Hand-over after the visit to the cell-leasing company

They rent laser welding cells to job shops, look after them with their own fitters, and pay for every repair. They want a six-axis welding robot arm on its own stand, 400 a year. Laser unit and control cabinet come from others: 200 V servo drives, battery-free, joined by cables at the robot's foot.

- Load: 6 kg at the flange, welding head included. Flange to ISO 9409-1-40-4-M6. The head weighs 1.4 kg and has four M4 holes on 48 × 22 mm.
- It also carries their 3 kg wire feeder, and a 15 kg spool to EN ISO 544 S 300 near the foot. Air at 6 bar must reach the feeder.
- Reach: at least 1,300 mm from the waist axis to the wrist centre. The waist turns at least 300° in all.
- Speeds, waist to flange: 220, 200, 220, 410, 410 and 610°/s.
- Repeatability: ±0.1 mm.
- The wrist, without head and hoses, goes into housings through a 200 mm gap.
- Their tables are 750 mm high. The shoulder joint should be within 100 mm of that height.
- The stand fits a floor space 1,100 mm square. Arm and stand travel as one load of at most 400 kg, on truck forks 120 × 45 mm, set 800 mm over their outer edges. Drilling the floor is allowed.
- Dust and spatter are everywhere. Joints must hold when power fails, and positions must survive a night switched off.
- Renters crash robots. Overrunning the waist must not cost a gearbox. A failed motor must be changed on site with hand tools, with the arm left on its stand.

Price aim: 12,000 dollars for arm and stand, without head, feeder, laser and cabinet.

We machine, weld, form sheet, paint and assemble in house. Foundries, forges, moulders, extruders, platers and drive dealers are all within reach.

The designer's answer:

**Where the torque goes**

The shoulder is the hard joint. I put it 160 mm ahead of the waist axis, with a 615 mm lower arm, a 180 mm offset at the elbow and 680 mm from there to the wrist. The reach is 160 + 615 + √(180² + 680²) = 1,478 mm.

Stretched out with 6 kg at the flange, the shoulder holds about 425 N m, harness and hose sleeve included. This rests on estimated link masses. A load centred 100 mm ahead of the flange adds 6 N m.

A cycloidal reducer of size 40, 121:1, is rated at 412 N m for life and 1,029 N m at peak. Its 4.8 N m motor gives 4.8 × 121 = 581 N m before losses. A spring balancer would bring the load under the rating, but it is one more wearing part to buy and service. The next reducer size costs more and widens the shoulder. The excess of 3 to 5% occurs only near full stretch, and the rating for life applies to the mean torque. With the 10/3 power of roller bearings, half the hours at 431 N m and half at 215 count as 431 × (0.5 + 0.5 × 0.5^(10/3))^0.3 = 360 N m.

The waist gets the same motor and reducer, so the fitters stock one kind for both. At an estimated 70 kg m² with the arm stretched, 1,029 N m brings it to 220°/s in about 0.26 s.

The elbow holds about 125 N m. A size 20 reducer, also 121:1, is rated at 167 N m, and its motor gives 2.4 × 121 = 290 N m.

All three reducers have their own main bearings, so the castings need no bearing seats. Twelve M10 screws on Ø108 hold the shoulder's carrier by friction: 12 × 18 kN × 0.1 × 54 mm = 1,170 N m, above the peak. At 18 kN each head presses on the arm's aluminium with 170 MPa, so they are not tightened further. A torque wrench can miss by a quarter, which leaves 870 N m, so friction shims must be added before release.

**Fifteen leads round a turning waist**

A hollow waist would take the cables through its middle, but it needs a larger reducer and an extra gear stage. I set the motor on the axis instead, driving the reducer directly, and lead the harness round the outside.

The harness rolls as a loop between two plastic troughs, one in the base and one in the turret. Its bend has a radius of 60 mm, 7.5 times the thickest lead, and travels half as far as the turret. The leads fill 59% of a steel spring guard with a 28.4 mm bore. This allows ±170°.

Past that, a hardened Ø12 pin under the turret meets a soft steel tongue, 10 mm thick. The tongue gives way at about 12 kN (10 × 26² / 4 mm³ × 235 MPa / 34 mm). It is changed through the connector box.

**One-sided arm, hollow for the harness**

A lower arm with a cheek on each side of the elbow would be stiffer in twist, but it needs a second bearing at each end and blocks the way to the motors. A single closed box, about 114 × 69 mm at mid-length with 9 mm walls, carries the twist and houses the harness.

The arm and everything beyond it are mostly A356 aluminium, since iron weighs 2.7 times as much and the shoulder has no torque to spare. Base and turret are ductile iron: they load no lifting joint, and iron is stiffer and cheaper.

**A wrist that passes a 200 mm gap**

A 102 mm motor set outside a fork cheek, whose face is 62 mm from the middle, would reach 164 mm. Only 100 is free. So both wrist motors lie across the root of the fork, 80 mm apart, and drive the wrist axis by toothed belts under flat covers. The width is 176 mm.

I size the wrist for 6 kg centred 100 mm ahead of the flange and 100 mm aside.

- Roll and bend need 59 N × 0.233 m = 13.7 N m, plus about 1 N m for the wrist itself. Their strain-wave units give 34 and 18 N m.
- The flange needs 5.9 N m and has 11.

The bend unit is 80:1, the other two 50:1. A crossed roller bearing in each carries the load, and a ball bearing in the left cheek supports the wrist's far side. The flange drive reaches its reducer through a shaft on the bend axis and a pair of mitre gears.

The roll motor stands 112 mm off its axis, on a 24 to 36 tooth belt. The roll axis stays hollow, and the wrist's own harness runs through it.

**Standing still and being carried**

With the arm upright and the shoulder at peak torque, the floor sees about 1,029 N m + 1 kN × 0.755 m = 1.8 kN m. The machine's weight resists with 350 × 9.81 × 0.48 = 1.65 kN m. Ballast for a safety factor of 1.5 would bring it to about 570 kg, over the limit. So the skid is bolted down through eight holes in its tubes.

A 960 mm square deck, 12 mm thick, is welded on three tubes. The outer two are 232 × 72 mm inside and take the truck's forks. A ribbed 200 mm square column raises the robot's feet to 400 mm and the shoulder to 755 mm.

**Processes that suit 400 a year**

Milling the housings from solid would waste most of the metal, and dies for pressure casting would take years to pay off. Sand casting suits the price: base, turret, lower arm, elbow housing, neck, fork, wrist body and fork covers are cast with draft, then machined only at faces, seats and holes.

- The stand's plates, brackets, motor plates, lids and marks are laser-cut. The tubes and the column are sawn.
- Hubs, bearing housings, pulleys, shafts and tool flange are turned. Shafts and the trunnion's journal are ground for their bearings.
- The head's 45° wedge and the junction cover are milled from aluminium.
- The two troughs are moulded in nylon, from one mould.

Motors, reducers, belts, bearings, mitre gears, connectors and buffers are bought. So are the props and straps, which the model leaves out. Each motor has a spring-applied brake and a multi-turn encoder. A lithium cell behind the rear plate keeps the encoders' counts.

**Assembly, and what a fitter can reach**

The turret takes its harness and the waist's reducer and motor first. The base is then screwed to the waist reducer from below, before it goes on the pedestal. Lower arm, elbow and forearm follow, each on a pilot and a screw circle. The wrist motors then go in through windows in the fork.

Every motor comes out from outside with the arm in place. The arm must be propped first, because the brake leaves with the motor. A motor can fail in any pose, and the shoulder may then have to be held against 431 N m, or 720 N at 0.6 m from its axis. So two telescopic props and two straps, each rated for 1.5 kN, come with every arm. At waist, shoulder and elbow the input gear comes too, so the grease is topped up.

The wrist harness parts from the main one at coded plugs in a box on the elbow. The roll belt can therefore be changed without opening the forearm.

**Check against the note**

- 6 kg load: not yet shown for life. At full stretch the shoulder holds about 425 to 431 N m against 412 rated for life; the peak rating holds. The mean of 360 rests on assumed hours without acceleration, and must be worked out from the buyer's cycles.
- Reach 1,478 mm: met.
- Waist travel: 340° now, but only about 304° with the longer stop below. To be checked against the 300° asked, as the arm's inertia is an estimate and the motor may still be driving.
- Speeds: to be tested. Motor speed and ratio allow 223°/s at the first three joints, then 480, 450 and 720. But lifting the load at full stretch and 200°/s takes 425 N m × 3.5 rad/s = 1.5 kW, the shoulder motor's whole rating, before losses. Its torque curve must show that it can do this at 4,030 rpm, or a stronger motor is needed.
- Repeatability: to be tested.
- Wrist width 176 mm, shoulder height 755 mm, floor space 960 mm square: met.
- Mass: about 350 kg, met by estimate; weigh the first one.
- Flange (four M6 on Ø40), head (four M4 on 48 × 22 mm), spool (Ø50 hub for a 50.5 mm bore) and truck forks (120 × 45 mm in 232 × 72): met. The feeder's screw holes are assumed, and must be asked of the buyer.
- Cabinet: motors for 200 V, plugs at the foot: met; the encoder protocol is still to be agreed with its maker.
- Air: met, if their feeder takes an 8 mm tube. The line through the arm ends at an outlet on the elbow, just below the feeder, and a hose about 250 mm long leads from there to the feeder's front. The inlet's size and place are assumed, and must be checked on their feeder.
- Dust: belts and gears are closed in; to be tested. Spatter: the leads lie open at the elbow, and still need a spatter-proof sleeve.
- Holding without power: to be tested. Every motor has a brake, and the shoulder's must hold 431 / 121 = 3.6 N m. Positions overnight: met by the cell, which must be replaced in time.
- Waist overrun: missed by the sum. At full stretch and speed the tongue must take an estimated 520 J. At 12 kN that needs 43 mm of travel, more than it can give on a 34 mm lever. A stop with a longer crush must replace it and be tested; at the pin's radius of 138 mm, it takes 18° of travel each way. A motor still driving takes up 1,029 N m of the stop's 12 kN × 0.138 m = 1,656 N m, so the new stop must also be stronger.
- Motor change: met by layout; the time is to be tested, and so are the props in awkward poses.
- Price: not costed; quotes must settle it before release. Sand castings, laser-cut plate, shared drives and the missing balancer serve it.

One weak spot I do not accept: the buffers at shoulder and elbow stop a run at teaching speed, not at full speed. They must grow until they stop the loaded arm at full speed; their size is to be worked out and tested, and will cost some joint travel.

Weak spots that also stay open:

- The three wrist axes have only software limits. An overrun can tear the roll axis's harness, so it needs a hard stop.
- A new main harness means lifting the turret. The buyer must be asked whether the fitters can do that.
- The hose sleeve limits roll and flange rotation while it is fitted. How far must be worked out and put to the buyer.
- Reducer lengths and screw circles must be checked with the supplier before castings are drilled.

The model that follows does not yet have the waist's longer stop, the larger buffers at shoulder and elbow, the roll axis's hard stop, the shoulder's friction shims or the spatter-proof sleeve at the elbow. These hold up its release.

design.py (build123d, millimetres) builds the pieces and their assembly, and ends with product, the parts list, where each made piece names the folder of its shop programs. Its other words: bodies: what moves as one, the first standing still; joins: how the copies of a body hold; joints: a tree, each at 0 in the pose drawn; holds_by: the pair that keeps a setting, or hand, or load; couples: gears, screws, belts and cables; cables: drawn only; order: each copy with the way it comes from, and how far; show: about six seconds of the product at work; yearly: how many are made in a year; spec: the ratings, loads, sizes and flows of such a product; drives: what moves each axis; tools: tool points with their payload; unit: two parts of one bought reducer or screw. Part 1 of 5:

FILE: design.py
"""Six-axis laser welding robot on its pedestal and skid. The controller has a cabinet of its own, which is left out."""
import math
from bisect import bisect
from collections import defaultdict
from dataclasses import dataclass
from functools import cache
from itertools import accumulate
from types import SimpleNamespace as Sizes

from build123d import *


WAYS = {"+x": (1, 0, 0), "-x": (-1, 0, 0), "+y": (0, 1, 0), "-y": (0, -1, 0), "+z": (0, 0, 1), "-z": (0, 0, -1)}


def polar(r, angle, at=(0, 0)):
    return at[0] + r * math.cos(math.radians(angle)), at[1] + r * math.sin(math.radians(angle))


def ring(count, d, start=0.0, at=(0, 0)):
    return [polar(d / 2, start + 360 * k / count, at) for k in range(count)]


def grid(wide, high, at=(0, 0)):
    return [(at[0] + u * wide / 2, at[1] + v * high / 2) for u in (-1, 1) for v in (-1, 1)]


def oblong(u0, u1, v0, v1, r):
    """The corner circles of a rounded rectangle."""
    return [(u0 + r, v0 + r, r), (u1 - r, v0 + r, r), (u1 - r, v1 - r, r), (u0 + r, v1 - r, r)]


def panel(wide, high, r, at=(0, 0)):
    return oblong(at[0] - wide / 2, at[0] + wide / 2, at[1] - high / 2, at[1] + high / 2, r)


# ---------------------------------------------------------------- sizes
# Each link has x forward, y to the robot's left and z up.
SHOULDER, LOWER_ARM, ELBOW_Z, FOREARM, FLANGE_X = (160, 355), 615, 180, 680, 110
ARM_TOP, ROLL, BEND = (0, LOWER_ARM), (0, ELBOW_Z), (FOREARM, 0)
POSE = dict(J1=-10.5, J2=-36.5, J3=68.5, J4=25, J5=17, J6=-30)
LIMITS = dict(J1=(-170, 170), J2=(-90, 155), J3=(-150, 80), J4=(-180, 180), J5=(-135, 135), J6=(-360, 360))
DRAFT, STOCK, LEAD, PLAY = 1.5, 3, 0.5, 0.04  # on castings; lead-in chamfer; off the diameter of a pilot
SEAL_LEAD = (2, 30)  # length and angle of the lead-in that an O-ring passes
PITCH = {3: 0.5, 4: 0.7, 5: 0.8, 6: 1, 8: 1.25, 10: 1.5, 12: 1.75, 14: 2}
TAP_DRILL = {3: 2.5, 4: 3.3, 5: 4.2, 6: 5, 8: 6.8, 10: 8.5, 12: 10.2, 14: 12}
CLEAR = {3: 3.4, 4: 4.5, 5: 5.5, 6: 6.6, 8: 9, 10: 11, 12: 13.5, 14: 15.5}
CAP_HEAD = {3: (5.5, 2.5), 4: (7, 3), 5: (8.5, 4), 6: (10, 5), 8: (13, 6), 10: (16, 8), 12: (18, 10), 14: (21, 12)}  # head, key
KEYS = {2: (0.8, 1), 3: (1.2, 1.4), 4: (1.5, 1.8), 6: (2.5, 2.8)}  # DIN 6885: how far key and keyway stand above the shaft

# Servo motors: length of stator, brake and encoder; diameter and length of spigot and shaft
MOTOR_110 = Sizes(frame=110, corner=146, flange=12, lengths=(88, 40, 33), cap=72, spigot=(95, 5), pcd=130, hole=9, screws=4, shaft=(19, 40), key=6, plug=22)
MOTOR_80 = Sizes(frame=80, corner=104, flange=8, lengths=(90, 40, 24), cap=72, spigot=(70, 3), pcd=90, hole=6.6, screws=4, shaft=(19, 35), key=6, plug=14)
MOTOR_60 = Sizes(frame=60, corner=80, flange=7, lengths=(42, 32, 14), cap=54, spigot=(50, 3), pcd=70, hole=5.5, screws=4, shaft=(11, 30), key=4, plug=12)
MOTOR_40 = Sizes(frame=40, corner=54, flange=5, lengths=(50, 34, 18), cap=36, spigot=(30, 2.5), pcd=46, hole=4.5, screws=2, shaft=(8, 25), key=3, plug=8)
# Reducers are ordered by size and ratio, with the lengths and screw circles given here
# Cycloidal reducers: levels run from the face that the case bears on toward the output
RV_40 = Sizes(d=190, flange=20, pilot=160, pilot_h=12, back=28, pcd=175, screw=8, out=130, face=34, out_pcd=108, out_screw=10, room=146, motor=47, cord=3, seal=155,
              face_seal=91)
RV_20 = Sizes(d=145, flange=16, pilot=124, pilot_h=10, back=26, pcd=135, screw=6, out=100, face=29, out_pcd=82, out_screw=8, room=110, motor=44, cord=2.5, seal=120,
              face_seal=67)
CASE_SCREWS, CARRIER_SCREWS, CARRIER_PILOT, DOWEL, GREASE_PCD = 16, 12, 4, 6, 36
DOWEL_FLOAT = 0.5  # a carrier's dowel may lie so far each way along its slot
CORD, GLAND_DEEP, GLAND_WIDE = 1.5, 1.15, 2  # O-rings on the faces of carriers and motors, squeezed 23%
# Strain-wave reducers, levels likewise
WAVE_25 = Sizes(d=110, flange=16, pilot=64, pcd=102, out=85, face=40, out_pcd=77, shaft=38, bore=29)
WAVE_20 = Sizes(d=70, case=26, bore=50, pcd=63, screws=12, out=44, face=29, taps=ring(8, 34, 22.5), tap=5, dowels=[(-17, 0)])
WAVE_17 = Sizes(d=62, case=24, bore=46, pcd=55, screws=12, out=44, face=27, taps=ring(8, 36, 22.5), tap=3, dowels=[])

# Harness: each lead's diameter, and its place in the waist's guard, the riser's grommet and the arm's conduits, as far as it goes.
# The two thickest cables lie on the neutral line of the waist's loop. Grommets and gland spread the leads, to keep webs of 1.8 or more
LEADS = {"air": (8, (-4.8, 2.8), (-1.9, -3), (-1.5, 0)), "earth": (4, (10.4, 5.4), (10.1, 8.4), (-2.5, 8.9)), "feeder": (4, (1.7, 3.4), (2.5, 5.6), (2.3, 8.9)),
         "J1 power": (8, (0, 9.7), (-3.9, 10.4)), "J1 encoder": (5, (6.9, 8.9), (4.5, 11.8)),
         "J2 power": (8, (0, -9.7)), "J2 encoder": (5, (-6.9, -8.9)),
         "J3 power": (7, (8.1, -0.1), (8.5, 1), (6.4, 4.2)), "J3 encoder": (5, (9.2, -6.4), (10.7, -6.7), (8.4, -2.2)),
         "J4 power": (6, (1.6, -2.5), (4.6, -11.2), (4.4, -6.9)), "J4 encoder": (5, (-4.2, -4.2), (-2.8, -12.3), (-1.7, -8.5)),
         "J5 power": (4, (-11.2, 3.6), (-13, 1.2), (-8.9, 2.3)), "J5 encoder": (4, (-8.7, 7.9), (-11.1, 6.9), (-6.5, 6.5)),
         "J6 power": (4, (-11.7, -0.8), (-12.2, -4.8), (-8.9, -2.4)), "J6 encoder": (4, (-9.1, -4.4), (-8.8, -9.7), (-6.5, -6.5))}
GUARD_LEADS, RISER_LEADS, ARM_LEADS = ({name: (d, *places[k]) for name, (d, *places) in LEADS.items() if k < len(places)} for k in range(3))
ELBOW_LEADS = {name: (d, 1.25 * u, 1.25 * v) for name, (d, u, v) in ARM_LEADS.items()}
SHOULDER_LEADS = {"J2 power": (8, 3.5, 0), "J2 encoder": (5, -5, 0)}
MOTOR_LEADS = {"J3 power": (7, -1.4, 3.3), "J3 encoder": (5, 4.4, 1.2), "J4 power": (6, -3, -3.2), "J4 encoder": (5, 2.7, -3.7)}
WRIST_LEADS, FORK_LEADS = ({name: (4, *at) for name, at in zip(("earth", "J6 encoder", "J6 power", "J5 power", "J5 encoder"), ring(5, pcd))} for pcd in (7.6, 10.4))
# The 15 leads fill 59% of the spring guard (wire 1.8, bore 28.4), and the arm's 11 fill 56% of its corrugated conduit (bore 23)
GUARD_D, CONDUIT_D, TIE_AHEAD, TIE_FOOT, GROMMET_H = 32, 28, 16, 3, 8
GUARD_TIE, TIE = (Sizes(d=d, high=TIE_FOOT + d / 2) for d in (GUARD_D, CONDUIT_D))
BUNDLE_TIE, LEAD_TIE = Sizes(d=22.5, high=TIE.high), Sizes(d=15, high=18)
# Zero marks: notched tags at J1, J2, J3 and J5, holes for a two-pin gauge at J4 and J6. They fix the motor's turn, and its encoder the angle within it.
TAG, TAG_T, TAG_PITCH, ZERO_PIN = (18, 8), 2, 11, 3

# Skid and pedestal
SKID, DECK, TUBE_H, TUBE_WALL, TUBE_R, OUTER_TUBE, MIDDLE_TUBE = 960, 12, 80, 4, 8, 240, 150
FOOT_PLATE, FOOT_T, TOP_PLATE, TOP_T, TOP_R = 480, 12, 324, 15, 14
TOP_RAW, TOP_ISLAND = 16, 120  # the plate as rolled, and its middle that stays so
COLUMN, COLUMN_WALL, COLUMN_R, COLUMN_H, RIB_T, RIB_FOOT, RIB_TOP = 200, 8, 18, 281, 10, 222, 158
ANCHORS = grid(402, 402) + grid(402, 250) + grid(250, 402)
FLOOR_ANCHORS, BASE_DOWELS = grid(OUTER_TUBE - 60, SKID - 160), ring(2, 294)
DECK_Z = TUBE_H + DECK
COLUMN_Z = DECK_Z + FOOT_T
FEET_Z = COLUMN_Z + COLUMN_H + TOP_T

# Base
DRUM, DRUM_H, DRUM_WALL, FOOT_PITCH, FOOT_H = 300, 130, 11, 266, 20
FEET = grid(FOOT_PITCH, FOOT_PITCH)
FOOT = [(45, 0), (36, 0), (28, 2), (21, 11), (15, 28), (10, 44), (6, 54), (3, 59), (0, 61)]  # degrees off the diagonal, reach past the drum
FLARE = [(-STOCK, 1, 6), (10, 0.98, 5.4), (23, 0.925, 4.5), (36, 0.76, 3.2), (49, 0.49, 2.2), (62, 0.22, 1.6), (75, 0.05, 1.2), (88, 0.005, 0.8),
         (99, 0, 0.5), (110, 0, 0.2), (121, 0, -0.1), (DRUM_H + STOCK, 0, -0.4)]  # height, share of the foot's reach, growth of the drum
BOX_X, BOX_FRONT, BOX_W, BOX_NECK, BOX_Z, BOX_WALL = -232, -166, 262, 212, (8, 127), 10
PAD_X, PAD_Y, PAD_Z, PAD_PITCH, DATUM_T = 46, 158, 21, 19, 8
REAR_T, PLUGS, PLUG_PITCH, AIR_PORT, GREASE_PORT, PORT_H, LID, LID_T = 4, [(-8, 68), (-72, 68)], (32, 83), (76, 34), (100, 34), 24, (72, 82), 2
SPARE_PORT, SPARE_WAY = (-108, 102), 16
LID_SCREWS, BOARD, BOARD_SCREWS, BOARD_PLUG, CELL, SPACER_H = grid(84, 40), (72, 44, 1.6), grid(64, 36), (20, -12), (0, 4), 8
SPOOL, SPOOL_Y, SPOOL_BRACKET = (10, -43), -228, Sizes(wide=128, thick=5, top=42, shelf=-4, bottom=-88)
SPOOL_D, SPOOL_L, SPOOL_PIN, SPOOL_SEAT = 50, 104, 44.5, 6  # for a spool S 300 of EN ISO 544: bore 50.5, 103 wide, drive hole 10
SPINDLE_D, SPINDLE_L, SPINDLE_FLANGE = 20, 84, 8
RING_FLOOR, RELIEF_H, DRAINS, FOOT_EARTH, FOOT_EARTH_Y = DRUM_WALL + 1, 5, ring(2, 262, 90), (-133, 11), 158
GREASE_WAY = (24, 42)  # where the waist's grease outlet tube leaves the column
# The harness's rolling loop: radius round the waist, radius of its bend, and the angles of its ties, of the bend at zero and of the troughs' ends
LOOP = Sizes(r=113, bend=60, tie=-112, at=-17, trough=(-105, 85))
LOOP_TIE, LOOP_TOP = polar(-TIE_AHEAD, LOOP.tie + 90, polar(LOOP.r, LOOP.tie)), RING_FLOOR + 2 * (GUARD_TIE.high + LOOP.bend)
TROUGH_TURN, TROUGH_SCREWS, TROUGH_H, TROUGH_ROOM = sum(LOOP.trough) / 2, (-75, 0, 75), 38, 268
# The waist's hard stop: a hardened pin under the turret meets a steel tongue in the base at 174 degrees
STOP_PIN, STOP_PIN_AT, TONGUE_X, TONGUE_T, TONGUE_SCREWS = Sizes(d=12, length=40, out=12, seat=11.97, boss=36), (138, 0), -131, 10, ring(2, 56, 0, (0, 34))

# Turret: rows up z of x0, x1, y0, y1, fullness (left, right), widest line
TURRET_Z, WAIST_SEAT, SHOULDER_SEAT, TURRET_WALL = DRUM_H + 1, 134, -82, 10
TURRET_ROWS = [(TURRET_Z - STOCK, -154, 154, -154, 154, 2.08, 0), (146, -153, 160, -153, 153, 2.08, 0), (172, -145, 177, -143, 147, (2.1, 2.25), 0),
               (200, -132, 196, -128, 137, (2.15, 2.7), 0), (240, -104, 221, -112, 116, (2.35, 3.6), 0), (264, -52, 233, -107, 101, (2.55, 4.4), 0),
               (292, 22, 245, -106, 78, (3, 6), 0), (322, 56, 254, -106, 59, (3.8, 9), 0), (348, 62, 258, -106, 49, (4.8, 12), 0),
               (453, 62, 258, -106, 45, (6, 12), 0)]
RECESS, RECESS_TURN = [(*SHOULDER, 78), (112, 238, 27)], -112.5
MOTOR_WELL = [(41, -44, 23), (41, 44, 23), (-70, 44, 23), (-190, 10, 23), (-190, -10, 23), (-70, -44, 23)]
EYES, EYE_Z, RISER, RISER_Z = [(-30, 87), (-30, -87)], 274, (-116, 0), 179
SIDE_PAD, SIDE_PAD_Y, CLAMP_PAD, CLAMP_PAD_Y, CONDUIT, POST, POST_Z = (-2, 184), 156, (50, 176), -176, (24, 226), (-112, -80), 212
CLAMP_T, HOLDER_PITCH, HOLDER_H = 5, 48, 20
POCKET_Y, WAIST_GREASE, SAND_PLUG = 104, (-60, 174), (-60, 202)  # the side pocket's floor, the waist's grease inlet, and a hole for the core's sand
STOP_BLOCK_Y, STOP_BOSS_Z = -142, 168  # where the shoulder's stop block and the boss of the waist's stop pin end
TURRET_EARTH, TURRET_EARTH_Z = (-84, -38), 182

# Lower arm: rows up z, as for the turret; fullness (inner, outer)
ARM_MID, ARM_WALL, ARM_WEB = -132, 9, 14
ARM_ROWS = [(-93, -93, 93, -168, -113, (10, 3.6), ARM_MID), (20, -92, 92, -180, -113, (10, 3.6), ARM_MID), (85, -79, 79, -192, -115, (10, 3.6), ARM_MID),
            (130, -70, 70, -196, -123, (10, 3.6), ARM_MID), (200, -62, 62, -196, -125, (10, 3.6), ARM_MID), (310, -57, 57, -194, -125, (10, 3.6), ARM_MID),
            (430, -56, 56, -189, -123, (10, 3.8), ARM_MID), (500, -57, 57, -180, -114, (8, 3.8), ARM_MID), (560, -59, 59, -160, -97, (7, 4), ARM_MID),
            (605, -61, 61, -146, -90, (8, 4), ARM_MID), (LOWER_ARM + 61, -61, 61, -142, -90, (8, 4), ARM_MID)]
LOWER_MOUTH, UPPER_MOUTH = [(0, 0, 65), (0, 100, 34)], [(*ARM_TOP, 51), (0, 549, 28)]
BUFFER_X, BUFFER_Z, BUFFER_T, BUFFER_BACK, BUFFER_PITCH = 84, 108, 14, 3, 20
ELBOW_BUFFER = Sizes(x=20, y=-80, z=LOWER_ARM - 88, top=-60, thick=22)  # the elbow's buffers, on a post on the arm's inner face
HATCH, HATCH_Y, HATCH_PITCH, HATCH_T = (0, 460), -184, 64, 3
CORE_HOLE = [(0, 450, 10)]  # behind the hatch
ARM_TIES, ARM_EARTH, ARM_EARTH_Y = [(-141, 96), (-123, 548)], (-26, 80), -135  # y and z of the harness ties; earth lugs
ARM_BOSSES, ARM_PAD_Y = ring(2, 64, 0, (0, 102)), -113

# Elbow
ELBOW_D, ELBOW_SEAT, ELBOW_RIM, ELBOW_NECK, ROLL_D, ROLL_X, ROLL_WEB, ROLL_SEAT, ROLL_COVER = 147, -60, 56, 50, 140, (92, 198), 124, 138, 8
ROLL_CENTRES, ROLL_MOTOR_TURN, BULGE_R, ROLL_SEAL = 112.1, -24, 43, (110, 125, 8)
ROLL_MOTOR = polar(ROLL_CENTRES, ROLL_MOTOR_TURN, ROLL)
JUNCTION, JUNCTION_SIZE, JUNCTION_PITCH, JUNCTION_Y, JUNCTION_FLOOR, JUNCTION_T = (135, 185), (130, 78), (110, 58), -124, -79, 12
CABLE_WAY, RISER_D, AIR_WAY, BOX_WAY, LUG, LUG_Y = 28, 34, 11, (-98, JUNCTION[1]), (-78, -42), 12
FEEDER_Z, FEEDER_PLATE, FEEDER_X, FEEDER_Y, FEEDER_TOP = 256, 6, (44, 184), (-45, 82), 388
FEEDER_SCREWS, AIR_OUTLET, ROLL_DATUM, ROLL_DATUM_X = [(38, -36.5), (38, 73.5), (72, -36.5), (178, 73.5)], (88, 176), (-70, 118), 188

# Forearm
NECK_X, NECK_D, NECK_BORE, NECK_FLANGE, NECK_END, NECK_PILOT, COLLAR_D = (200, 425), 68, 54, 118, 12, 60, 88
SCALLOPS, NECK_SCREWS, FORK_SCREWS = ring(4, 130, 45), [polar(48, a + b) for a in (45, 135, 225, 315) for b in (-10, 10)], ring(6, 40, 30)
NECK_DOWEL, FORK_DOWEL = (48, 0), (36, 0)
FORK_Y, CHEEK_Y, BELT_FLOOR, COVER_Y, COVER_WALL, COVER_SEAT = 62, 38, 50, 88, 4, 66
CHEEK = [(445, -20, 12), (450, -37, 8), (702, -33, 12), (722, -12, 16), (722, 12, 16), (702, 33, 12), (450, 37, 8), (445, 20, 12)]
CROWN = [(456, -14, 10), (470, -26, 8), (690, -22, 12), (699, -8, 12), (699, 8, 12), (690, 22, 12), (470, 26, 8), (456, 14, 10)]
COVER_SCREWS = [(x, side * z) for x, z in ((451, 39), (535, 39), (619, 39), (703, 38)) for side in (1, -1)]
# A long window through both cheeks takes the wrist motors with their outlets, leads and tails; their plates and the connectors' clip sit on its rails
MOTOR_ROOM_Y, FORK_WINDOW, RAIL_PITCH, FORK_EARTH = 41, oblong(448, 589, -22, 22, 7), 54, (451, -26.5)
# The wrist's harness ends in four connectors under the left cover, and four in the junction box. Each lead has a coding of its own
LEAD_PLUG, LEAD_PITCH, LEAD_CODES = (10, 28, 12), 12, {"J5 encoder": "A", "J5 power": "B", "J6 power": "C", "J6 encoder": "D"}
LEAD_ROW = {name: LEAD_PITCH * (k - 1.5) for k, name in enumerate(LEAD_CODES)}
LEAD_CLIP, BOX_CLIP, CLIP_BASE, CLIP_SPACER = (490, 0), (150, 183), 3, 6
LEAD_CLIP_SCREWS, BOX_CLIP_SCREWS = (ring(2, pitch, 0, (0, -7)) for pitch in (RAIL_PITCH, 2 * LEAD_PITCH))

# Belt drives, all HTD 5M. The groove is the 5M of JB/T 7512.2: depth, root radius, flank angle and tip radius
HTD = Sizes(pitch=5, deep=2.16, root=1.56, flank=7, tip=0.48, back=1.7)
# Pulleys: teeth, the standard's outside diameter, bore, hub, width of the teeth
WRIST_PULLEY = Sizes(teeth=28, d=43.42, bore=8, hub=20, wide=8, screw=3, key=MOTOR_40.key)
MOTOR_PULLEY = Sizes(teeth=24, d=37.05, bore=MOTOR_60.shaft[0], hub=22, wide=11, screw=4, key=MOTOR_60.key)
ROLL_PULLEY = Sizes(teeth=36, d=56.15, bore=WAVE_25.shaft, hub=50, wide=11, screw=4, key=0)
PULLEY_RIM, PULLEY_HUB, SHAFT_FLAT, BELT_Y, ROLL_BELT_X, BEND_BELT, TWIST_BELT = 1.5, 6, 0.5, 71.5, 107, 535, 375
BEND_MOTOR, TWIST_MOTOR = ((FOREARM - (belt - WRIST_PULLEY.teeth * HTD.pitch) / 2, 0) for belt in (BEND_BELT, TWIST_BELT))
MOTOR_PLATE_T, MOTOR_PLATE_SCREWS, WASHER_T, SLIDE = 4, grid(20, RAIL_PITCH), 0.8, 1.5  # a plate slides so far each way

# Wrist
WRIST_D, WRIST_Y, WRIST_BORE, WRIST_WEB, NOSE_D, NOSE_X, TWIST_SEAT, TRUNNION_Y = 82, 36.5, 44, -16, 66, 64, 72, 30
EARS, EAR_T, EAR_DOWEL, TRUNNION_SCREWS = grid(76, 31), 6, (-39.5, 0), ring(6, 53, 30)
EAR_PLATE = [(38, -15.5, 5.5), (38, 15.5, 5.5), (0, 0, 36.5), (-38, 15.5, 5.5), (-38, -15.5, 5.5), (0, 0, 36.5)]
SMALL_BEARING, CHEEK_BEARING, CHEEK_BEARING_Y = (8, 16, 5, 10.6), (25, 37, 7, 28.8), 46  # bore, outside, width, over the inner ring
CHEEK_FLOAT = 0.5  # end float of the cheek bearing; the reducer locates the wrist
BEND_BEARINGS, CROSS_BEARINGS, TWIST_BEARINGS = (48, 65), (23, 65), (23, 69)  # where each begins, from the wrist centre
MITRE = Sizes(module=1, teeth=20, bore=6, hub=16, back=20, screw=15.5)
WAVE_HUB, CLIP_GROOVE, CLIP_BORE, CLIP_RIM = (5, 8, 14), (16.8, 1.1), 13.5, 2.5
KEYED = Sizes(key=2, long=6, ring=3, hub=9, washer=2, short=0.3)  # a hub on a key, drawn by an end screw against a ring on the bearing; the shaft ends short of it
TOOL_SPIGOT, TOOL_RECESS, TOOL_SCREWS, TOOL_DOWEL = 50, 25, ring(4, 40, 45), (20, 0)  # ISO 9409-1-40-4-M6
TOOL_PLAY = 0.02  # off the spigot: the middle of its h8

# Laser head: z runs up the beam from the nozzle's tip
HEAD_TILT, HEAD_AT, HEAD_BACK, HEAD_PLATE, HEAD_SCREWS, WEDGE_Z = 45, (87, -16, -210), -28, 10, grid(48, 22, (16, 167)), 196
WEDGE_SCREWS = [(-HEAD_AT[1] + y, WEDGE_Z) for y in (-24, 0, 24)]
WEDGE_DOWELS, HEAD_DOWELS = ring(2, 28, 0, (-HEAD_AT[1], WEDGE_Z + 4)), ring(2, 48, 0, (16, 167))

# ---------------------------------------------------------------- places
BASE = Pos(0, 0, FEET_Z) * Rot(0, 0, -90)
TURRET = BASE * Rot(0, 0, POSE["J1"])
ARM = TURRET * Pos(SHOULDER[0], 0, SHOULDER[1]) * Rot(0, POSE["J2"], 0)
ELBOW = ARM * Pos(0, 0, LOWER_ARM) * Rot(0, POSE["J3"], 0)
FORE = ELBOW * Pos(0, 0, ELBOW_Z) * Rot(POSE["J4"], 0, 0)
WRIST = FORE * Pos(FOREARM, 0, 0) * Rot(0, POSE["J5"], 0)
FLANGE = WRIST * Pos(FLANGE_X, 0, 0) * Rot(POSE["J6"], 0, 0)
HEAD_ON_FLANGE = Rot(0, -HEAD_TILT, 0) * Pos(*HEAD_AT)
HEAD = FLANGE * HEAD_ON_FLANGE
UPRIGHT = Plane((0, 0, 0), x_dir=(0, 0, 1), z_dir=(0, 1, 0))

# ---------------------------------------------------------------- features
CUT = Mode.SUBTRACT


def across(axis, level):
    """The sketch plane square to an axis; its coordinates are (y, z), (x, z) or (x, y)."""
    return {"x": Plane.YZ.offset(level), "y": Plane.XZ.offset(-level), "z": Plane.XY.offset(level)}[axis]


def outline(circles, grow=0.0):
    """The sketch that a string takes anticlockwise round circles (u, v, r); a negative r is a hollow corner."""
    rounds = [(Vector(u, v), r + grow) for u, v, r in circles]
    if len(rounds) == 1:
        return Face(Wire.make_circle(rounds[0][1], Plane(rounds[0][0])))
    turns = [math.atan2((b - a).Y, (b - a).X) - math.acos((r - s) / (b - a).length) for (a, r), (b, s) in zip(rounds, rounds[1:] + rounds[:1])]
    on = lambda k, t: rounds[k][0] + Vector(math.cos(t), math.sin(t)) * rounds[k][1]
    edges = []
    for k, (_, r) in enumerate(rounds):
        sweep = (turns[k] - turns[k - 1]) % math.copysign(math.tau, r)
        edges += [Edge.make_three_point_arc(on(k, turns[k - 1]), on(k, turns[k] - sweep / 2), on(k, turns[k])),
                  Edge.make_line(on(k, turns[k]), on((k + 1) % len(rounds), turns[k]))]
    return Face(Wire(edges))


def facing(way, level, at=(0, 0), turn=0.0):
    """A place on a sketch plane, with its z along a way and its x turned within the plane."""
    plane = across(way[1], level)
    return Location(Plane(plane.from_local_coords(at), plane.from_local_coords(polar(1, turn)) - plane.origin, WAYS[way]))


def grown(circles, by, at=(0, 0)):
    return [(u + at[0], v + at[1], r + by) for u, v, r in circles]


def prism(axis, sketch, a, b):
    """A sketch, a list of corner circles or a list of corners, extruded along an axis from a to b."""
    if isinstance(sketch, list):
        sketch = outline(sketch) if len(sketch[0]) == 3 else Face(Wire.make_polygon(sketch))
    return Solid.extrude(across(axis, a) * sketch, Vector(WAYS["+" + axis]) * (b - a))


def boss(axis, circles, root, tip, edge=0.0, draft=DRAFT):
    """A drafted extrusion that has the circles' outline at its tip, with a rounded edge there."""
    grow = abs(tip - root) * math.tan(math.radians(draft))
    face, way = across(axis, root) * outline(circles, grow), Vector(WAYS["+" + axis]) * (tip - root)
    solid = Solid.extrude_taper(face if face.normal_at().dot(way) > 0 else -face, way, draft)
    return solid.fillet(edge, solid.faces().sort_by(Axis((0, 0, 0), way))[-1].edges()) if edge else solid


def both_ways(axis, circles, root, half, edge=0.0):
    """Two bosses, back to back on a parting plane."""
    return boss(axis, circles, root, root + half, edge) + boss(axis, circles, root, root - half, edge)


def rod(axis, d, a, b, at=(0, 0)):
    return prism(axis, [(*at, d / 2)], a, b)


def block(x0, x1, y0, y1, z0, z1):
    return prism("z", [(x0, y0), (x1, y0), (x1, y1), (x0, y1)], z0, z1)


def turned(profile, axis="z", at=(0, 0)):
    """A closed profile of (diameter, level), revolved about an axis."""
    corners = [across(axis, level).from_local_coords((at[0] + d / 2, at[1])) for d, level in profile]
    return Solid.revolve(Face(Wire.make_polygon(corners)), 360, Axis(across(axis, 0).from_local_coords(tuple(at)), WAYS["+" + axis]))


def sign(way):
    return 1 if way[0] == "+" else -1


@dataclass
class Flat:
    """A face that is milled right across the piece."""
    way: str
    level: float

    def shapes(self):
        return [rod(self.way[1], 2000, self.level, self.level + sign(self.way) * 20)]


@dataclass
class Pocket:
    """A bore, seat or pocket that opens toward way. lead: its mouth is chamfered; island: a spigot that stays in it; ramp: the chamfer's length and angle."""
    way: str
    top: float
    floor: float
    circles: list
    lead: bool = False
    through: bool = False
    island: float = 0
    ramp: tuple = (LEAD, 45)

    def shapes(self):
        axis, up, (*at, r) = self.way[1], sign(self.way), self.circles[0]
        if self.island:
            inner = [(self.island, self.floor), (self.island, self.top - up * LEAD), (self.island - 2 * LEAD, self.top)]
            return [turned([*inner, (2 * r, self.top), (2 * r, self.floor)], axis, at)]
        if self.lead:
            long, wide = self.ramp[0], self.ramp[0] * math.tan(math.radians(self.ramp[1]))
            return [turned([(0, self.floor), (2 * r, self.floor), (2 * r, self.top - up * long), (2 * (r + wide), self.top), (0, self.top)], axis, at)]
        return [prism(axis, self.circles, self.floor, self.top)]


def bore(way, top, floor, d, at=(0, 0), lead=True, **more):
    return Pocket(way, top, floor, [(*at, d / 2)], lead, **more)


@dataclass
class Holes:
    """Like holes that open toward way. kind: drill, tap or ream; sink: a counterbore's diameter and depth; cone: a countersink's diameter."""
    way: str
    top: float
    spots: list
    d: float
    depth: float
    kind: str = "drill"
    through: bool = False
    sink: tuple = ()
    cone: float = 0
    chip_room: float = 1.5  # drilled past a reamer
    point: float = 140

    @property
    def drill(self):
        """Diameter and depth of the drilled hole."""
        d, more = (TAP_DRILL[self.d], 3 * PITCH[self.d]) if self.kind == "tap" else (round(self.d - 0.2, 1), self.chip_room) if self.kind == "ream" else (self.d, 0)
        return d, self.depth + (0 if self.through else more)

    def shapes(self):
        d, deep = self.drill
        mouth = [(self.sink[0], 0), self.sink, (self.d, self.sink[1])] if self.sink else [(self.cone, 0), (self.d, (self.cone - self.d) / 2)] if self.cone else [(self.d, 0)]
        end = [(0, self.depth)] if self.through else [(d, self.depth), (d, deep)] * (d < self.d) + [(0, deep + d / 2 / math.tan(math.radians(self.point / 2)))]
        profile = [(wide, self.top - sign(self.way) * down) for wide, down in [(0, 0), *mouth, (self.d, self.depth), *end]]
        return [turned(profile, self.way[1], at) for at in self.spots]


def tapped(way, top, spots, d, depth, through=False):
    return Holes(way, top, spots, d, depth, "tap", through)


def clearance(way, top, spots, screw, depth, **more):
    return Holes(way, top, spots, CLEAR[screw], depth, through=True, **more)


def reamed(way, top, spots, d, depth, through=False):
    return Holes(way, top, spots, d, depth, "ream", through)


def tag_taps(tags):
    """A zero tag is given as for facing(); its notch lies a quarter turn on from its length."""
    return [tapped(way, level, ring(2, TAG_PITCH, turn, at), 3, 5) for way, level, at, turn in tags]


def tag_pad(tag, high):
    return facing(*tag) * boss("z", panel(TAG[0] + 4, TAG[1] + 3, 2), -high, 0)


def zero_hole(way, top, at):
    return Holes(way, top, [at], ZERO_PIN, ZERO_PIN)


def keyway(d, key, a, b):
    return block(0, d / 2 + KEYS[key][1], -key / 2, key / 2, a, b)


def machine(cuts):
    """Takes faces, seats and holes off the part that is being built."""
    if cuts:
        add([shape for cut in cuts for shape in cut.shapes()], mode=CUT)


def blend(shape, r, mode=Mode.ADD):
    """Adds a boss to the part that is being built, or sinks a pocket, with a fillet where it meets the wall."""
    add(shape, mode=mode)
    fillet(edges(Select.NEW), r)


def threads(cuts):
    ends = lambda h, at: [list(facing(h.way, h.top - sign(h.way) * down, at).position) for down in (0, h.depth)]
    return [{"male": False, "d": h.d, "pitch": PITCH[h.d], **dict(zip(("from", "to"), ends(h, at)))} for h in cuts if getattr(h, "kind", "") == "tap" for at in h.spots]


def plate(axis, shape, a, b, cuts=()):
    with BuildPart() as piece:
        add(prism(axis, shape, a, b))
        machine(cuts)
    return piece.part


def lathed(profile, cuts=()):
    with BuildPart() as piece:
        add(turned(profile))
        machine(cuts)
    return piece.part


def section(x, y0, y1, z0, z1, n, mid, slope):
    """The outline across X at x: y0 to y1 wide at height mid, z0 to z1 high. n: 2 an ellipse, 3 full, 6 nearly square; (above, below) if they differ. Both halves lean in from mid by slope, the draft."""
    y, half, edges = (y0 + y1) / 2, (y1 - y0) / 2, []
    for high, power in zip((z1 - mid, z0 - mid), n if isinstance(n, tuple) else (n, n)):
        lean = min(slope * abs(high), 0.6 * half)
        turns = [k * math.pi / 400 for k in range(401)]
        rise = [abs(math.sin(t)) ** (2 / power) if 0 < k < 400 else 0 for k, t in enumerate(turns)]
        fine = [Vector(x, y + (half - lean * r) * math.copysign(abs(math.cos(t)) ** (2 / power), math.cos(t)), mid + high * r) for t, r in zip(turns, rise)]
        run = [0, *accumulate((b - a).length for a, b in zip(fine, fine[1:]))]
        spots = [(bisect(run, s := run[-1] * k / 20) - 1, s) for k in range(1, 20)]
        points = [fine[0], *(fine[i] + (fine[i + 1] - fine[i]) * ((s - run[i]) / (run[i + 1] - run[i])) for i, s in spots), fine[-1]]
        ways = [Vector(0, -lean, way * high).normalized() * (run[-1] / 20) for way in (1, -1)]
        edges.append(Edge.make_spline(points, ways, parameters=list(range(21)), scale=False))
    return Wire(edges)


def barrel(row, depth):
    """Rows that close an end over depth, round about the joint's axis."""
    x, y0, y1, z0, z1, n, mid = row
    y, out = (y0 + y1) / 2, []
    for f in (0.12, 0.2, 0.3, 0.4, 0.5, 0.6, 0.7, 0.8, 0.87, 0.93, 0.97, 0.99):
        fz = 1 - (1 - f) ** 4 * 1.3
        out.append((x + depth * (1 - math.sqrt(1 - f * f)), y + (y0 - y) * f, y + (y1 - y) * f, mid + (z0 - mid) * fz, mid + (z1 - mid) * fz, n, mid))
    return out


def even(rows):
    """Rows at even steps, on curves that pass through the given ones and never overshoot them: a loft through uneven sections bulges."""
    flat = [(*r[:5], *(r[5] if isinstance(r[5], tuple) else (r[5], r[5])), r[6]) for r in rows]
    steps = [math.hypot(b[0] - a[0], max(abs(v - u) for u, v in zip(a[1:5], b[1:5]))) for a, b in zip(flat, flat[1:])]
    rates = [[(v - u) / h for u, v in zip(a, b)] for a, b, h in zip(flat, flat[1:], steps)]
    slopes = [rates[0], *([2 * p * q / (p + q) if p * q > 0 else 0 for p, q in zip(a, b)] for a, b in zip(rates, rates[1:])), rates[-1]]
    out, count = [], min(max(round(sum(steps) / 15), 20), 40)
    for i in range(count):
        s, k = i * sum(steps) / (count - 1), 0
        while k < len(steps) - 1 and s > steps[k]:
            s, k = s - steps[k], k + 1
        t, h = s / steps[k], steps[k]
        r = [(1 + 2 * t) * (1 - t) ** 2 * a + t * (1 - t) ** 2 * h * p + t * t * (3 - 2 * t) * b + t * t * (t - 1) * h * q for a, b, p, q in zip(flat[k], flat[k + 1], slopes[k], slopes[k + 1])]
        out.append((*r[:5], (r[5], r[6]), r[7]))
    return out


def inset(rows, wall):
    """The rows of the room behind a wall."""
    near = [(rows[max(k - 1, 0)], rows[min(k + 1, len(rows) - 1)]) for k in range(len(rows))]
    return [(r[0], *(r[i] + wall * math.hypot(1, (b[i] - a[i]) / (b[0] - a[0])) * (1 if i % 2 else -1) for i in range(1, 5)), *r[5:]) for r, (a, b) in zip(rows, near)]


def body(rows, start=False, end=False, draft=DRAFT):
    """A smooth solid, lofted up z through rows; start and end close it as a joint's barrel."""
    first = barrel(rows[0], (rows[0][2] - rows[0][1]) / 2) if start else rows[:1]
    last = barrel(rows[-1], (rows[-1][1] - rows[-1][2]) / 2)[::-1] if end else rows[-1:]
    return Solid.make_loft([UPRIGHT * section(*r, math.tan(math.radians(draft))) for r in even(first + rows[1:-1] + last)])


# ---------------------------------------------------------------- seats of the three main drives
def case_seat(rv, motor, way, level, at=(0, 0), turn=0.0, grease=()):
    """Pilot, grease room and screw circle of a cycloidal reducer, and the spigot bore, screws and grease ports in the wall behind it."""
    down = lambda depth: level - sign(way) * depth
    wall, thick = down(rv.back + 4), rv.motor - rv.back - 4
    return [bore(way, level, down(rv.pilot_h + 2), rv.pilot, at, ramp=SEAL_LEAD), bore(way, down(rv.pilot_h + 2), wall, rv.room, at, lead=False),
            bore(way, wall, down(rv.motor + STOCK), motor.spigot[0], at, lead=False, through=True),
            tapped(way, level, ring(CASE_SCREWS, rv.pcd, 0, at), rv.screw, 2 * rv.screw + 4),
            tapped(way, wall, ring(4, motor.pcd, 45 + turn, at), rv.screw, thick, True), *(tapped(way, wall, [port], 6, thick, True) for port in grease_ports(rv, at, grease))]


def grease_ports(rv, at, angles):
    """At the rim of the grease room, where a nipple and its coupler pass the motor."""
    return [polar(rv.room / 2 - 5, angle, at) for angle in angles]


def motor_gland(motor, seat, at=(0, 0)):
    """The step in a motor's seat that takes the O-ring round its spigot."""
    top, floor = (level - sign(seat.way) * GLAND_DEEP for level in (seat.top, seat.floor))
    return bore(seat.way, top, floor, motor.spigot[0] + 2 * GLAND_WIDE, at, lead=False)


def carrier_seat(rv, way, level, at=(0, 0)):
    """Face, pilot, O-ring step, dowel slot, grease drains and spot-faced screw circle for the carrier, whose face lies at level."""
    up, back = lambda high: level + sign(way) * high, "+-"[way[0] == "+"] + way[1]
    slot = [(*polar(rv.out_pcd / 2 + end * DOWEL_FLOAT, 0, at), (DOWEL + PLAY) / 2) for end in (-1, 1)]  # radial: the pilot centres, and the dowel only clocks
    return [bore(way, up(CARRIER_PILOT + STOCK), up(CARRIER_PILOT), rv.d - 4, at, lead=False), bore(way, up(CARRIER_PILOT), level, rv.out, at),
            bore(way, level, up(-GLAND_DEEP), rv.face_seal + 2 * CORD, at, lead=False),
            Pocket(way, level, up(-8.5), slot), tapped(way, level, ring(2, GREASE_PCD, 0, at), 8, ARM_WEB + 2, True),
            clearance(back, up(-ARM_WEB - 2), ring(CARRIER_SCREWS, rv.out_pcd, 15, at), rv.out_screw, ARM_WEB + 2, sink=(CAP_HEAD[rv.out_screw][0] + 1, 2))]


def grease_room(rv, axis, level, at=(0, 0)):
    """The cast dish in a carrier's seat, under the reducer's spur gears."""
    return boss(axis, [(*at, rv.face_seal / 2 - 2.5)], level + 12, level - 5, 2, 5)


WAIST_FACE, SHOULDER_FACE, ELBOW_FACE = WAIST_SEAT - RV_40.face, SHOULDER_SEAT - RV_40.face, ELBOW_SEAT - RV_20.face
WAIST_MOTOR, SHOULDER_MOTOR, ELBOW_MOTOR = WAIST_SEAT + RV_40.motor, SHOULDER_SEAT + RV_40.motor, ELBOW_SEAT + RV_20.motor

# ---------------------------------------------------------------- skid and pedestal
DECK_CUTS, FOOT_PLATE_CUTS = [tapped("+z", DECK, ANCHORS, 12, DECK, True)], [clearance("+z", FOOT_T, ANCHORS, 12, FOOT_T)]
TOP_PLATE_CUTS = [Holes("+z", TOP_RAW, ring(4, 80), 9, TOP_RAW, through=True),  # the column's vents
                  tapped("+z", TOP_T, FEET, 14, TOP_T, True), reamed("+z", TOP_T, BASE_DOWELS, 10, TOP_T, True)]
ANCHOR_HOLES = [clearance("-z", -TUBE_H / 2, FLOOR_ANCHORS, 12, TUBE_WALL)]  # for the site's M12 floor anchors; a spanner reaches them from the tube's mouth


def make_skid_deck():
    return plate("z", panel(SKID, SKID, 3), 0, DECK, DECK_CUTS)


def hollow_section(axis, wide, high, wall, r, length, cuts=()):
    with BuildPart() as tube:
        add(prism(axis, panel(wide, high, r), -length / 2, length / 2))
        add(prism(axis, grown(panel(wide, high, r), -wall), -length / 2, length / 2), mode=CUT)
        machine(cuts)
    return tube.part


def make_outer_tube():
    return hollow_section("y", OUTER_TUBE, TUBE_H, TUBE_WALL, TUBE_R, SKID, ANCHOR_HOLES)


def make_middle_tube():
    return hollow_section("y", MIDDLE_TUBE, TUBE_H, TUBE_WALL, TUBE_R, SKID)


def make_column():
    return hollow_section("z", COLUMN, COLUMN, COLUMN_WALL, COLUMN_R, COLUMN_H)


def make_foot_plate():
    return plate("z", panel(FOOT_PLATE, FOOT_PLATE, 5), 0, FOOT_T, FOOT_PLATE_CUTS)


def make_top_plate():
    with BuildPart() as top:
        add([prism("z", panel(TOP_PLATE, TOP_PLATE, TOP_R), 0, TOP_T), rod("z", TOP_ISLAND, TOP_T, TOP_RAW)])
        machine(TOP_PLATE_CUTS)
    return top.part


def make_rib():
    return plate("z", [(0, 0), (RIB_FOOT - COLUMN / 2, 0), (RIB_TOP - COLUMN / 2, COLUMN_H), (0, COLUMN_H)], -RIB_T / 2, RIB_T / 2)


# ---------------------------------------------------------------- base
PAD_SCREWS = grid(2 * PAD_X, PAD_PITCH, (0, PAD_Z))
BOX_SCREWS = [(side * (BOX_W - BOX_WALL) / 2, z) for side in (1, -1) for z in (21, 67.5, 114)] + grid(80, BOX_Z[1] - BOX_Z[0] - BOX_WALL, (0, 67.5))
BOX_FACE = oblong(-BOX_W / 2, BOX_W / 2, *BOX_Z, 14)
LOOP_SCREWS = [LOOP_TIE, *(polar(LOOP.r, TROUGH_TURN + angle) for angle in TROUGH_SCREWS)]
FOOT_SEATS = [bore("+z", FOOT_H + STOCK, FOOT_H, 32, at, lead=False) for at in FEET]

BASE_CUTS = [Flat("-z", 0), Flat("+z", DRUM_H), Flat("-x", BOX_X), *carrier_seat(RV_40, "+z", WAIST_FACE), clearance("-z", 0, FEET, 14, FOOT_H + STOCK),
             *(Pocket(way, sign(way) * (PAD_Y + STOCK + 2), sign(way) * PAD_Y, panel(32, 60, 9, (x, PAD_Z))) for way in ("+y", "-y") for x in (PAD_X, -PAD_X)),
             *(tapped(way, sign(way) * PAD_Y, PAD_SCREWS, 6, 14) for way in ("+y", "-y")), tapped("-x", BOX_X, BOX_SCREWS, 5, 11),
             tapped("-z", 0, LOOP_SCREWS, 4, RING_FLOOR, True), reamed("-z", 0, BASE_DOWELS, 10, 10.5), Holes("-z", RELIEF_H, DRAINS, 6, RING_FLOOR - RELIEF_H, through=True),
             *(Pocket("-z", 0, RELIEF_H, panel(48, 48, 11, at)) for at in ring(2, DRUM - 4, 90)), bore("+z", DRUM_H, 108, 2 * STOP_PIN_AT[0] + STOP_PIN.d + 2, lead=False),
             bore("+y", FOOT_EARTH_Y + 6, FOOT_EARTH_Y, 12, FOOT_EARTH, lead=False), tapped("+y", FOOT_EARTH_Y, [FOOT_EARTH], 5, 9),
             Pocket("-z", 0, 3, panel(26, 60, 11, (DRUM / 2 + 17, 0))), Pocket("+z", DRUM_H, DRUM_H - 4, panel(10, 8, 3, (DRUM / 2 + 2, 0)))]  # the front's relief and notch
TONGUE_SEAT, TONGUE_TAPS = Pocket("-x", TONGUE_X - TONGUE_T - 1, TONGUE_X, oblong(-54, 54, 19, 62, 11)), tapped("-x", TONGUE_X, TONGUE_SCREWS, 12, 22, True)
BASE_TAGS = [("+z", DRUM_H, (-178, 0), -90)]  # its pad is faced level with the drum


def flared(z, share, grow):
    """A level section of the base: the drum, drawn out toward its four feet."""
    points = [Vector(*polar(DRUM / 2 + grow + share * reach, corner + angle), z) for corner in (225, 315, 45, 135) for angle, reach in [(-a, r) for a, r in FOOT] + FOOT[-2:0:-1]]
    return Wire([Edge.make_spline(points, periodic=True, parameters=list(range(len(points) + 1)))])


@cache
def base_skin():
    with BuildPart() as skin:
        add(Solid.make_loft([flared(*row) for row in FLARE]))
        box = prism("x", BOX_FACE, BOX_X - STOCK, BOX_FRONT)
        add(box.fillet(5, box.faces().sort_by(Axis.X)[-1].edges()))
        add(boss("z", oblong(BOX_FRONT - 18, -60, -BOX_NECK / 2, BOX_NECK / 2, 14), -STOCK, BOX_Z[1], 10))
        blend([boss("z", panel(22, 30, 4, (x, y)), -STOCK, 43, 3) for x, y in grid(2 * PAD_X, 2 * (PAD_Y + STOCK - 15))], 3)
        blend(boss("z", oblong(135, 159, -15, 15, 4), -STOCK, 42, 3), 3)
        blend(Pos(0, 0, STOCK) * tag_pad(BASE_TAGS[0], 14), 1.5)
        add([boss("z", [(*at, 18)], 80, FOOT_H + STOCK, draft=3) for at in FEET], mode=CUT)
    return skin.part


@cache
def base_room():
    """The ring in which the harness loops round the reducer's column, the connector box, and the hollow under the column"""
    top, inside = WAIST_FACE + CARRIER_PILOT + STOCK, DRUM / 2 - DRUM_WALL
    with BuildPart() as room:
        with BuildSketch(Plane.XZ) as profile:
            Polygon((0, top), (75, top), (77, DRUM_WALL + 1), (inside, DRUM_WALL + 1), (inside + 1, DRUM_H + 20), (0, DRUM_H + 20), align=None)
            fillet(profile.vertices().group_by(Axis.Y)[0], 5)
        revolve(axis=Axis.Z)
        add(prism("x", grown(BOX_FACE, -BOX_WALL), BOX_X - 20, BOX_FRONT - BOX_WALL))
        add(prism("x", oblong(BOX_WALL - BOX_NECK / 2, BOX_NECK / 2 - BOX_WALL, BOX_Z[0] + BOX_WALL, 110, 10), BOX_FRONT - 20, -90))
        add(prism("z", oblong(TONGUE_X - STOCK, TONGUE_X + TONGUE_TAPS.depth, -42, 42, 4), 5, 47), mode=CUT)  # carries the stop tongue
        add(rod("x", 22, -80, -40, GREASE_WAY))
        add([boss("z", [(0, 0, 66)], -20, WAIST_FACE - ARM_WEB - 2, 3, 1), grease_room(RV_40, "z", WAIST_FACE)])
    return room.part


def casting(skin, room, cuts):
    with BuildPart() as piece:
        add(skin)
        add(room, mode=CUT)
        machine(cuts)
    return piece.part


def make_base():
    return casting(base_skin(), base_room(), [*BASE_CUTS, *FOOT_SEATS, TONGUE_SEAT, TONGUE_TAPS, *tag_taps(BASE_TAGS)])


TONGUE_CUTS = [Holes("-x", -TONGUE_T, TONGUE_SCREWS, 12.5, TONGUE_T, through=True)]


def make_stop_tongue():
    half = [(36, 21), (41, 26), (41, 47), (27, 47), (20, 54), (8, 116), (8, DRUM_H - 0.5)]
    return plate("x", [*half, *((-y, z) for y, z in half[::-1])], -TONGUE_T, 0, TONGUE_CUTS)


def make_harness_trough():
    """One lies in the base and one hangs in the turret: the loop rolls from the one into the other"""
    inner, wall, sweep = LOOP.r - GUARD_D / 2, LOOP.r + GUARD_D / 2 + 0.2, LOOP.trough[1] - LOOP.trough[0]
    with BuildPart() as trough:
        with BuildSketch(Plane.XZ.rotated((0, 0, -sweep / 2))) as profile:
            Polygon((inner, 0), (wall + 2.6, 0), (wall + 2, TROUGH_H), (wall + 1, TROUGH_H), (wall + 0.5, TROUGH_H - 3), (wall, TIE_FOOT), (inner + 0.1, TIE_FOOT), align=None)
            fillet(profile.vertices().sort_by_distance((wall, TIE_FOOT))[0], 1.5)
        revolve(axis=Axis.Z, revolution_arc=sweep)
        add([Rot(0, 0, side * sweep / 2) * prism("x", [(0, 0), (side, TROUGH_H), (-3 * side, TROUGH_H)], inner - 5, wall + 5) for side in (1, -1)], mode=CUT)  # draft on the ends
        add(Rot(0, 0, TROUGH_TURN) * boss("z", panel(26, STOP_PIN.boss + 4, 1, STOP_PIN_AT), TROUGH_H, 0), mode=CUT)  # here the stop pin's boss is the wall
        machine([clearance("+z", TIE_FOOT, [polar(LOOP.r, angle) for angle in TROUGH_SCREWS], 4, TIE_FOOT, cone=9)])
    return trough.part


TAG_CUTS = [clearance("+z", TAG_T, ring(2, TAG_PITCH), 3, TAG_T)]


def make_zero_tag():
    u, v = TAG[0] / 2, TAG[1] / 2
    return plate("z", [(-u, -v), (u, -v), (u, v), (1.5, v), (0, v - 2.5), (-1.5, v), (-u, v)], 0, TAG_T, TAG_CUTS)


# The cut-outs and screws are those of bulkhead housings of size 10B.
PLUG_SCREWS = [spot for at in PLUGS for spot in grid(*PLUG_PITCH, at)]
LID_TAPS, EARTH_SCREW = [(LID[0] + u, LID[1] + v) for u, v in LID_SCREWS], (44, 32)
CONNECTOR_PLATE_CUTS = [clearance("-x", -REAR_T, BOX_SCREWS, 5, REAR_T), tapped("-x", -REAR_T, [*PLUG_SCREWS, *LID_TAPS, EARTH_SCREW], 4, REAR_T, True),
                        Holes("-x", -REAR_T, [GREASE_PORT, AIR_PORT], 12.5, REAR_T, through=True), Pocket("-x", -REAR_T, 0, panel(BOARD[0] + 2, BOARD[1] + 2, 2, LID)),
                        *(Pocket("-x", -REAR_T, 0, panel(35, 65, 3, at)) for at in PLUGS), Holes("-x", -REAR_T, [SPARE_PORT], SPARE_WAY, REAR_T, through=True)]
BATTERY_LID_CUTS = [clearance("+z", LID_T, LID_SCREWS, 4, LID_T), Holes("+z", LID_T, BOARD_SCREWS, 4.2, LID_T, "ream", True)]
DATUM_CUTS = [clearance("+z", DATUM_T, ring(2, PAD_PITCH, 90), 6, DATUM_T)]


def make_connector_plate():
    return plate("x", BOX_FACE, -REAR_T, 0, CONNECTOR_PLATE_CUTS)


def make_battery_lid():
    return plate("z", panel(96, 58, 4), 0, LID_T, BATTERY_LID_CUTS)


def make_battery_board():
    holder = [(CELL[0] + side * 23.2, CELL[1] - side * 6) for side in (1, -1)]
    return plate("z", panel(*BOARD[:2], 2), 0, BOARD[2], [Holes("+z", BOARD[2], spots, d, BOARD[2], through=True) for spots, d in ((BOARD_SCREWS, 3.2), (holder, 2.6))])


def make_datum_block():
    return plate("z", panel(20, 38, 2), 0, DATUM_T, DATUM_CUTS)


SPOOL_PCD, BRACKET_Y = 30, -PAD_Y - DATUM_T
SPOOL_SCREWS = ring(3, SPOOL_PCD, 90)
SPINDLE = [(0, 0), (41, 0), (42, 0.5), (42, SPINDLE_FLANGE - 0.5), (41, SPINDLE_FLANGE), (SPINDLE_D - 0.1, SPINDLE_FLANGE), (SPINDLE_D - 0.1, SPINDLE_L - 1),
           (SPINDLE_D - 2, SPINDLE_L), (0, SPINDLE_L)]
SPINDLE_CUTS = [tapped("-z", 0, SPOOL_SCREWS, 5, SPINDLE_FLANGE, True), tapped("+z", SPINDLE_L, [(0, 0)], 8, 20)]


def make_spool_bracket():
    b, t = SPOOL_BRACKET, SPOOL_BRACKET.thick
    with BuildPart() as bracket:
        with BuildSketch(Plane.YZ) as profile:
            Polygon((BRACKET_Y, b.top), (BRACKET_Y - t, b.top), (BRACKET_Y - t, b.shelf + t), (SPOOL_Y, b.shelf + t), (SPOOL_Y, b.bottom), (SPOOL_Y + t, b.bottom),
                    (SPOOL_Y + t, b.shelf), (BRACKET_Y, b.shelf), align=None)
            for corner, r in (((BRACKET_Y - t, b.shelf + t), t), ((SPOOL_Y + t, b.shelf), t), ((BRACKET_Y, b.shelf), 2 * t), ((SPOOL_Y, b.shelf + t), 2 * t)):
                fillet(profile.vertices().sort_by_distance(corner)[0], r)
        extrude(amount=b.wide / 2, both=True)
        machine(SPOOL_BRACKET_CUTS)
    return bracket.part


SPOOL_BRACKET_CUTS = [clearance("+y", BRACKET_Y, PAD_SCREWS, 6, SPOOL_BRACKET.thick), clearance("-y", SPOOL_Y, ring(3, SPOOL_PCD, 90, SPOOL), 5, SPOOL_BRACKET.thick)]


def make_spool_spindle():
    return lathed(SPINDLE, SPINDLE_CUTS)


# ---------------------------------------------------------------- turret
CLAMP_SCREWS = grid(48, 24, CLAMP_PAD)
WAIST_MOTOR_SEAT = Pocket("+z", WAIST_MOTOR + 6, WAIST_MOTOR, panel(125, 125, 35))
SHOULDER_MOTOR_SEAT = bore("+y", SHOULDER_MOTOR + 6, SHOULDER_MOTOR, MOTOR_110.corner + 2, SHOULDER, lead=False)
WAIST_GLAND, SHOULDER_GLAND = motor_gland(MOTOR_110, WAIST_MOTOR_SEAT), motor_gland(MOTOR_110, SHOULDER_MOTOR_SEAT, SHOULDER)
TURRET_CUTS = [Flat("-z", TURRET_Z), bore("-z", TURRET_Z, WAIST_SEAT, RV_40.d + 14, lead=False), *case_seat(RV_40, MOTOR_110, "-z", WAIST_SEAT),
               reamed("-z", TURRET_Z, [STOP_PIN_AT], STOP_PIN.seat, STOP_PIN.length - STOP_PIN.out), Flat("-y", CLAMP_PAD_Y), tapped("-y", CLAMP_PAD_Y, CLAMP_SCREWS, 6, 12),
               bore("-y", SHOULDER_SEAT - STOCK, SHOULDER_SEAT, RV_40.d + 12, SHOULDER, lead=False),
               *case_seat(RV_40, MOTOR_110, "-y", SHOULDER_SEAT, SHOULDER, RECESS_TURN, [RECESS_TURN + 180]),
               Flat("+y", SIDE_PAD_Y), tapped("+y", SIDE_PAD_Y, grid(26, 20, SIDE_PAD), 8, 12),
               *(bore("+z", EYE_Z + STOCK, EYE_Z, 38, at, lead=False) for at in EYES), tapped("+z", EYE_Z, EYES, 10, 19),
               bore("+z", POST_Z + 30, POST_Z, 38, POST, lead=False), tapped("+z", POST_Z, [POST], 6, 12),
               bore("+z", WAIST_MOTOR + STOCK, TURRET_EARTH_Z, 38, TURRET_EARTH, lead=False)]
TURRET_TAGS = [("-x", -164, (0, 139), 0), ("+z", 455, (SHOULDER[0], -79), 180)]
# A gallery leads from the side pocket over the waist reducer, so that new grease goes down through it to the outlet under the carrier
GALLERY = [Holes("+y", POCKET_Y, [WAIST_GREASE], TAP_DRILL[10], 78), Holes("-z", WAIST_SEAT + RV_40.back + 4, [(WAIST_GREASE[0], 31)], 6, 8)]
TURRET_HOLES = [tapped("+z", TURRET_EARTH_Z, [TURRET_EARTH], 4, 9), tapped("-z", LOOP_TOP, LOOP_SCREWS, 4, 10, True), *tag_taps(TURRET_TAGS),
                tapped("+y", POCKET_Y, [WAIST_GREASE], 10, 11), tapped("+y", POCKET_Y, [SAND_PLUG], 10, TURRET_WALL, True), *GALLERY]


def stop_block():
    """The block that the lower arm's buffers meet, two to three degrees past each soft limit."""
    def corner(side, along, angle):
        u, v = side * (BUFFER_X + BUFFER_T + 6), BUFFER_Z + along
        return (*polar(math.hypot(u, v), math.degrees(math.atan2(v, u)) - angle, SHOULDER), 6)
    back, front = LIMITS["J2"][0] - 3, LIMITS["J2"][1] + 3
    return [corner(-1, -14, back), corner(-1, 14, back), corner(1, 16, front), corner(1, -14, front)]


SIDE_POCKET = [(-96, 171, 6), (-50, 168, 6), (-50, 208, 6), (-70, 208, 6)]


@cache
def turret_skin():
    with BuildPart() as skin:
        add(body(TURRET_ROWS, end=True))
        blend(boss("y", SIDE_POCKET, 170, POCKET_Y, 3, 8), 4, CUT)
        add(boss("y", [(*SHOULDER, RV_40.d / 2 + 7)], -120, SHOULDER_SEAT - STOCK, draft=25), mode=CUT)
        blend(boss("y", panel(44, 36, 6, SIDE_PAD), 120, SIDE_PAD_Y + STOCK, draft=5), 5)
        blend(boss("y", panel(68, 42, 6, CLAMP_PAD), -110, CLAMP_PAD_Y - STOCK), 6)
        blend(boss("y", stop_block(), -90, STOP_BLOCK_Y, 3), 4)
        blend([boss("z", [(*at, 15)], 225, EYE_Z + STOCK, draft=4) for at in EYES], 5)
        add(boss("z", [(*POST, 15)], 152, POST_Z + STOCK))
        add([tag_pad(tag, 18) for tag in TURRET_TAGS])
    return skin.part


@cache
def turret_room():
    """The recess of the shoulder motor, the well of the waist motor, and the hollow between their walls and the skin."""
    rows = inset([(TURRET_Z - 20, *TURRET_ROWS[0][1:]), *TURRET_ROWS[1:5], (258, -84, 230, -108, 105, (2.5, 4.2), 0)], TURRET_WALL)
    with BuildPart() as room:
        add([body(rows), rod("z", TROUGH_ROOM, TURRET_Z, LOOP_TOP + 1)])
        add(rod("z", RV_40.d + 2, 100, WAIST_MOTOR - 4), mode=CUT)
        add([prism("z", [(0.8 * x, 0.8 * y, 7), (x, y, 6)], LOOP_TOP, LOOP_TOP + 10) for x, y in LOOP_SCREWS], mode=CUT)  # ears for trough and tie
        add(prism("z", grown(MOTOR_WELL, TURRET_WALL), WAIST_MOTOR - 8, 300), mode=CUT)
        add(prism("y", grown(RECESS, TURRET_WALL), SHOULDER_MOTOR - 8, 200), mode=CUT)
        add(block(-200, 6, -200, 200, 164, 300) - block(-200, 6, -200, 100, 164, 222), mode=CUT)  # metal under the eyes and behind the side pocket
        add([rod("y", RV_40.d + 50, -130, SHOULDER_SEAT + 14, SHOULDER), block(60, 100, SHOULDER_MOTOR - 8, 200, 214, 300)], mode=CUT)
        add([prism("y", grown(SIDE_POCKET, 13), POCKET_Y - TURRET_WALL, 200), rod("y", 20, 60, POCKET_Y, WAIST_GREASE)], mode=CUT)
        add(prism("z", oblong(STOP_PIN_AT[0] - 8, 200, -STOP_PIN.boss / 2, STOP_PIN.boss / 2, 4), 100, STOP_BOSS_Z), mode=CUT)
        add(boss("y", RECESS, 170, SHOULDER_MOTOR + STOCK, 3, 0.5))
        add(boss("z", MOTOR_WELL, 420, WAIST_MOTOR + STOCK, draft=0.5))
        add([rod("z", RISER_D, WAIST_MOTOR - 20, WAIST_MOTOR + 10, RISER), rod("y", CABLE_WAY, SHOULDER_MOTOR - 20, SHOULDER_MOTOR + 10, RECESS[1][:2])])  # cable ways
    return room.part


def make_turret():
    return casting(turret_skin(), turret_room(), [*TURRET_CUTS, WAIST_MOTOR_SEAT, SHOULDER_MOTOR_SEAT, WAIST_GLAND, SHOULDER_GLAND, *TURRET_HOLES])
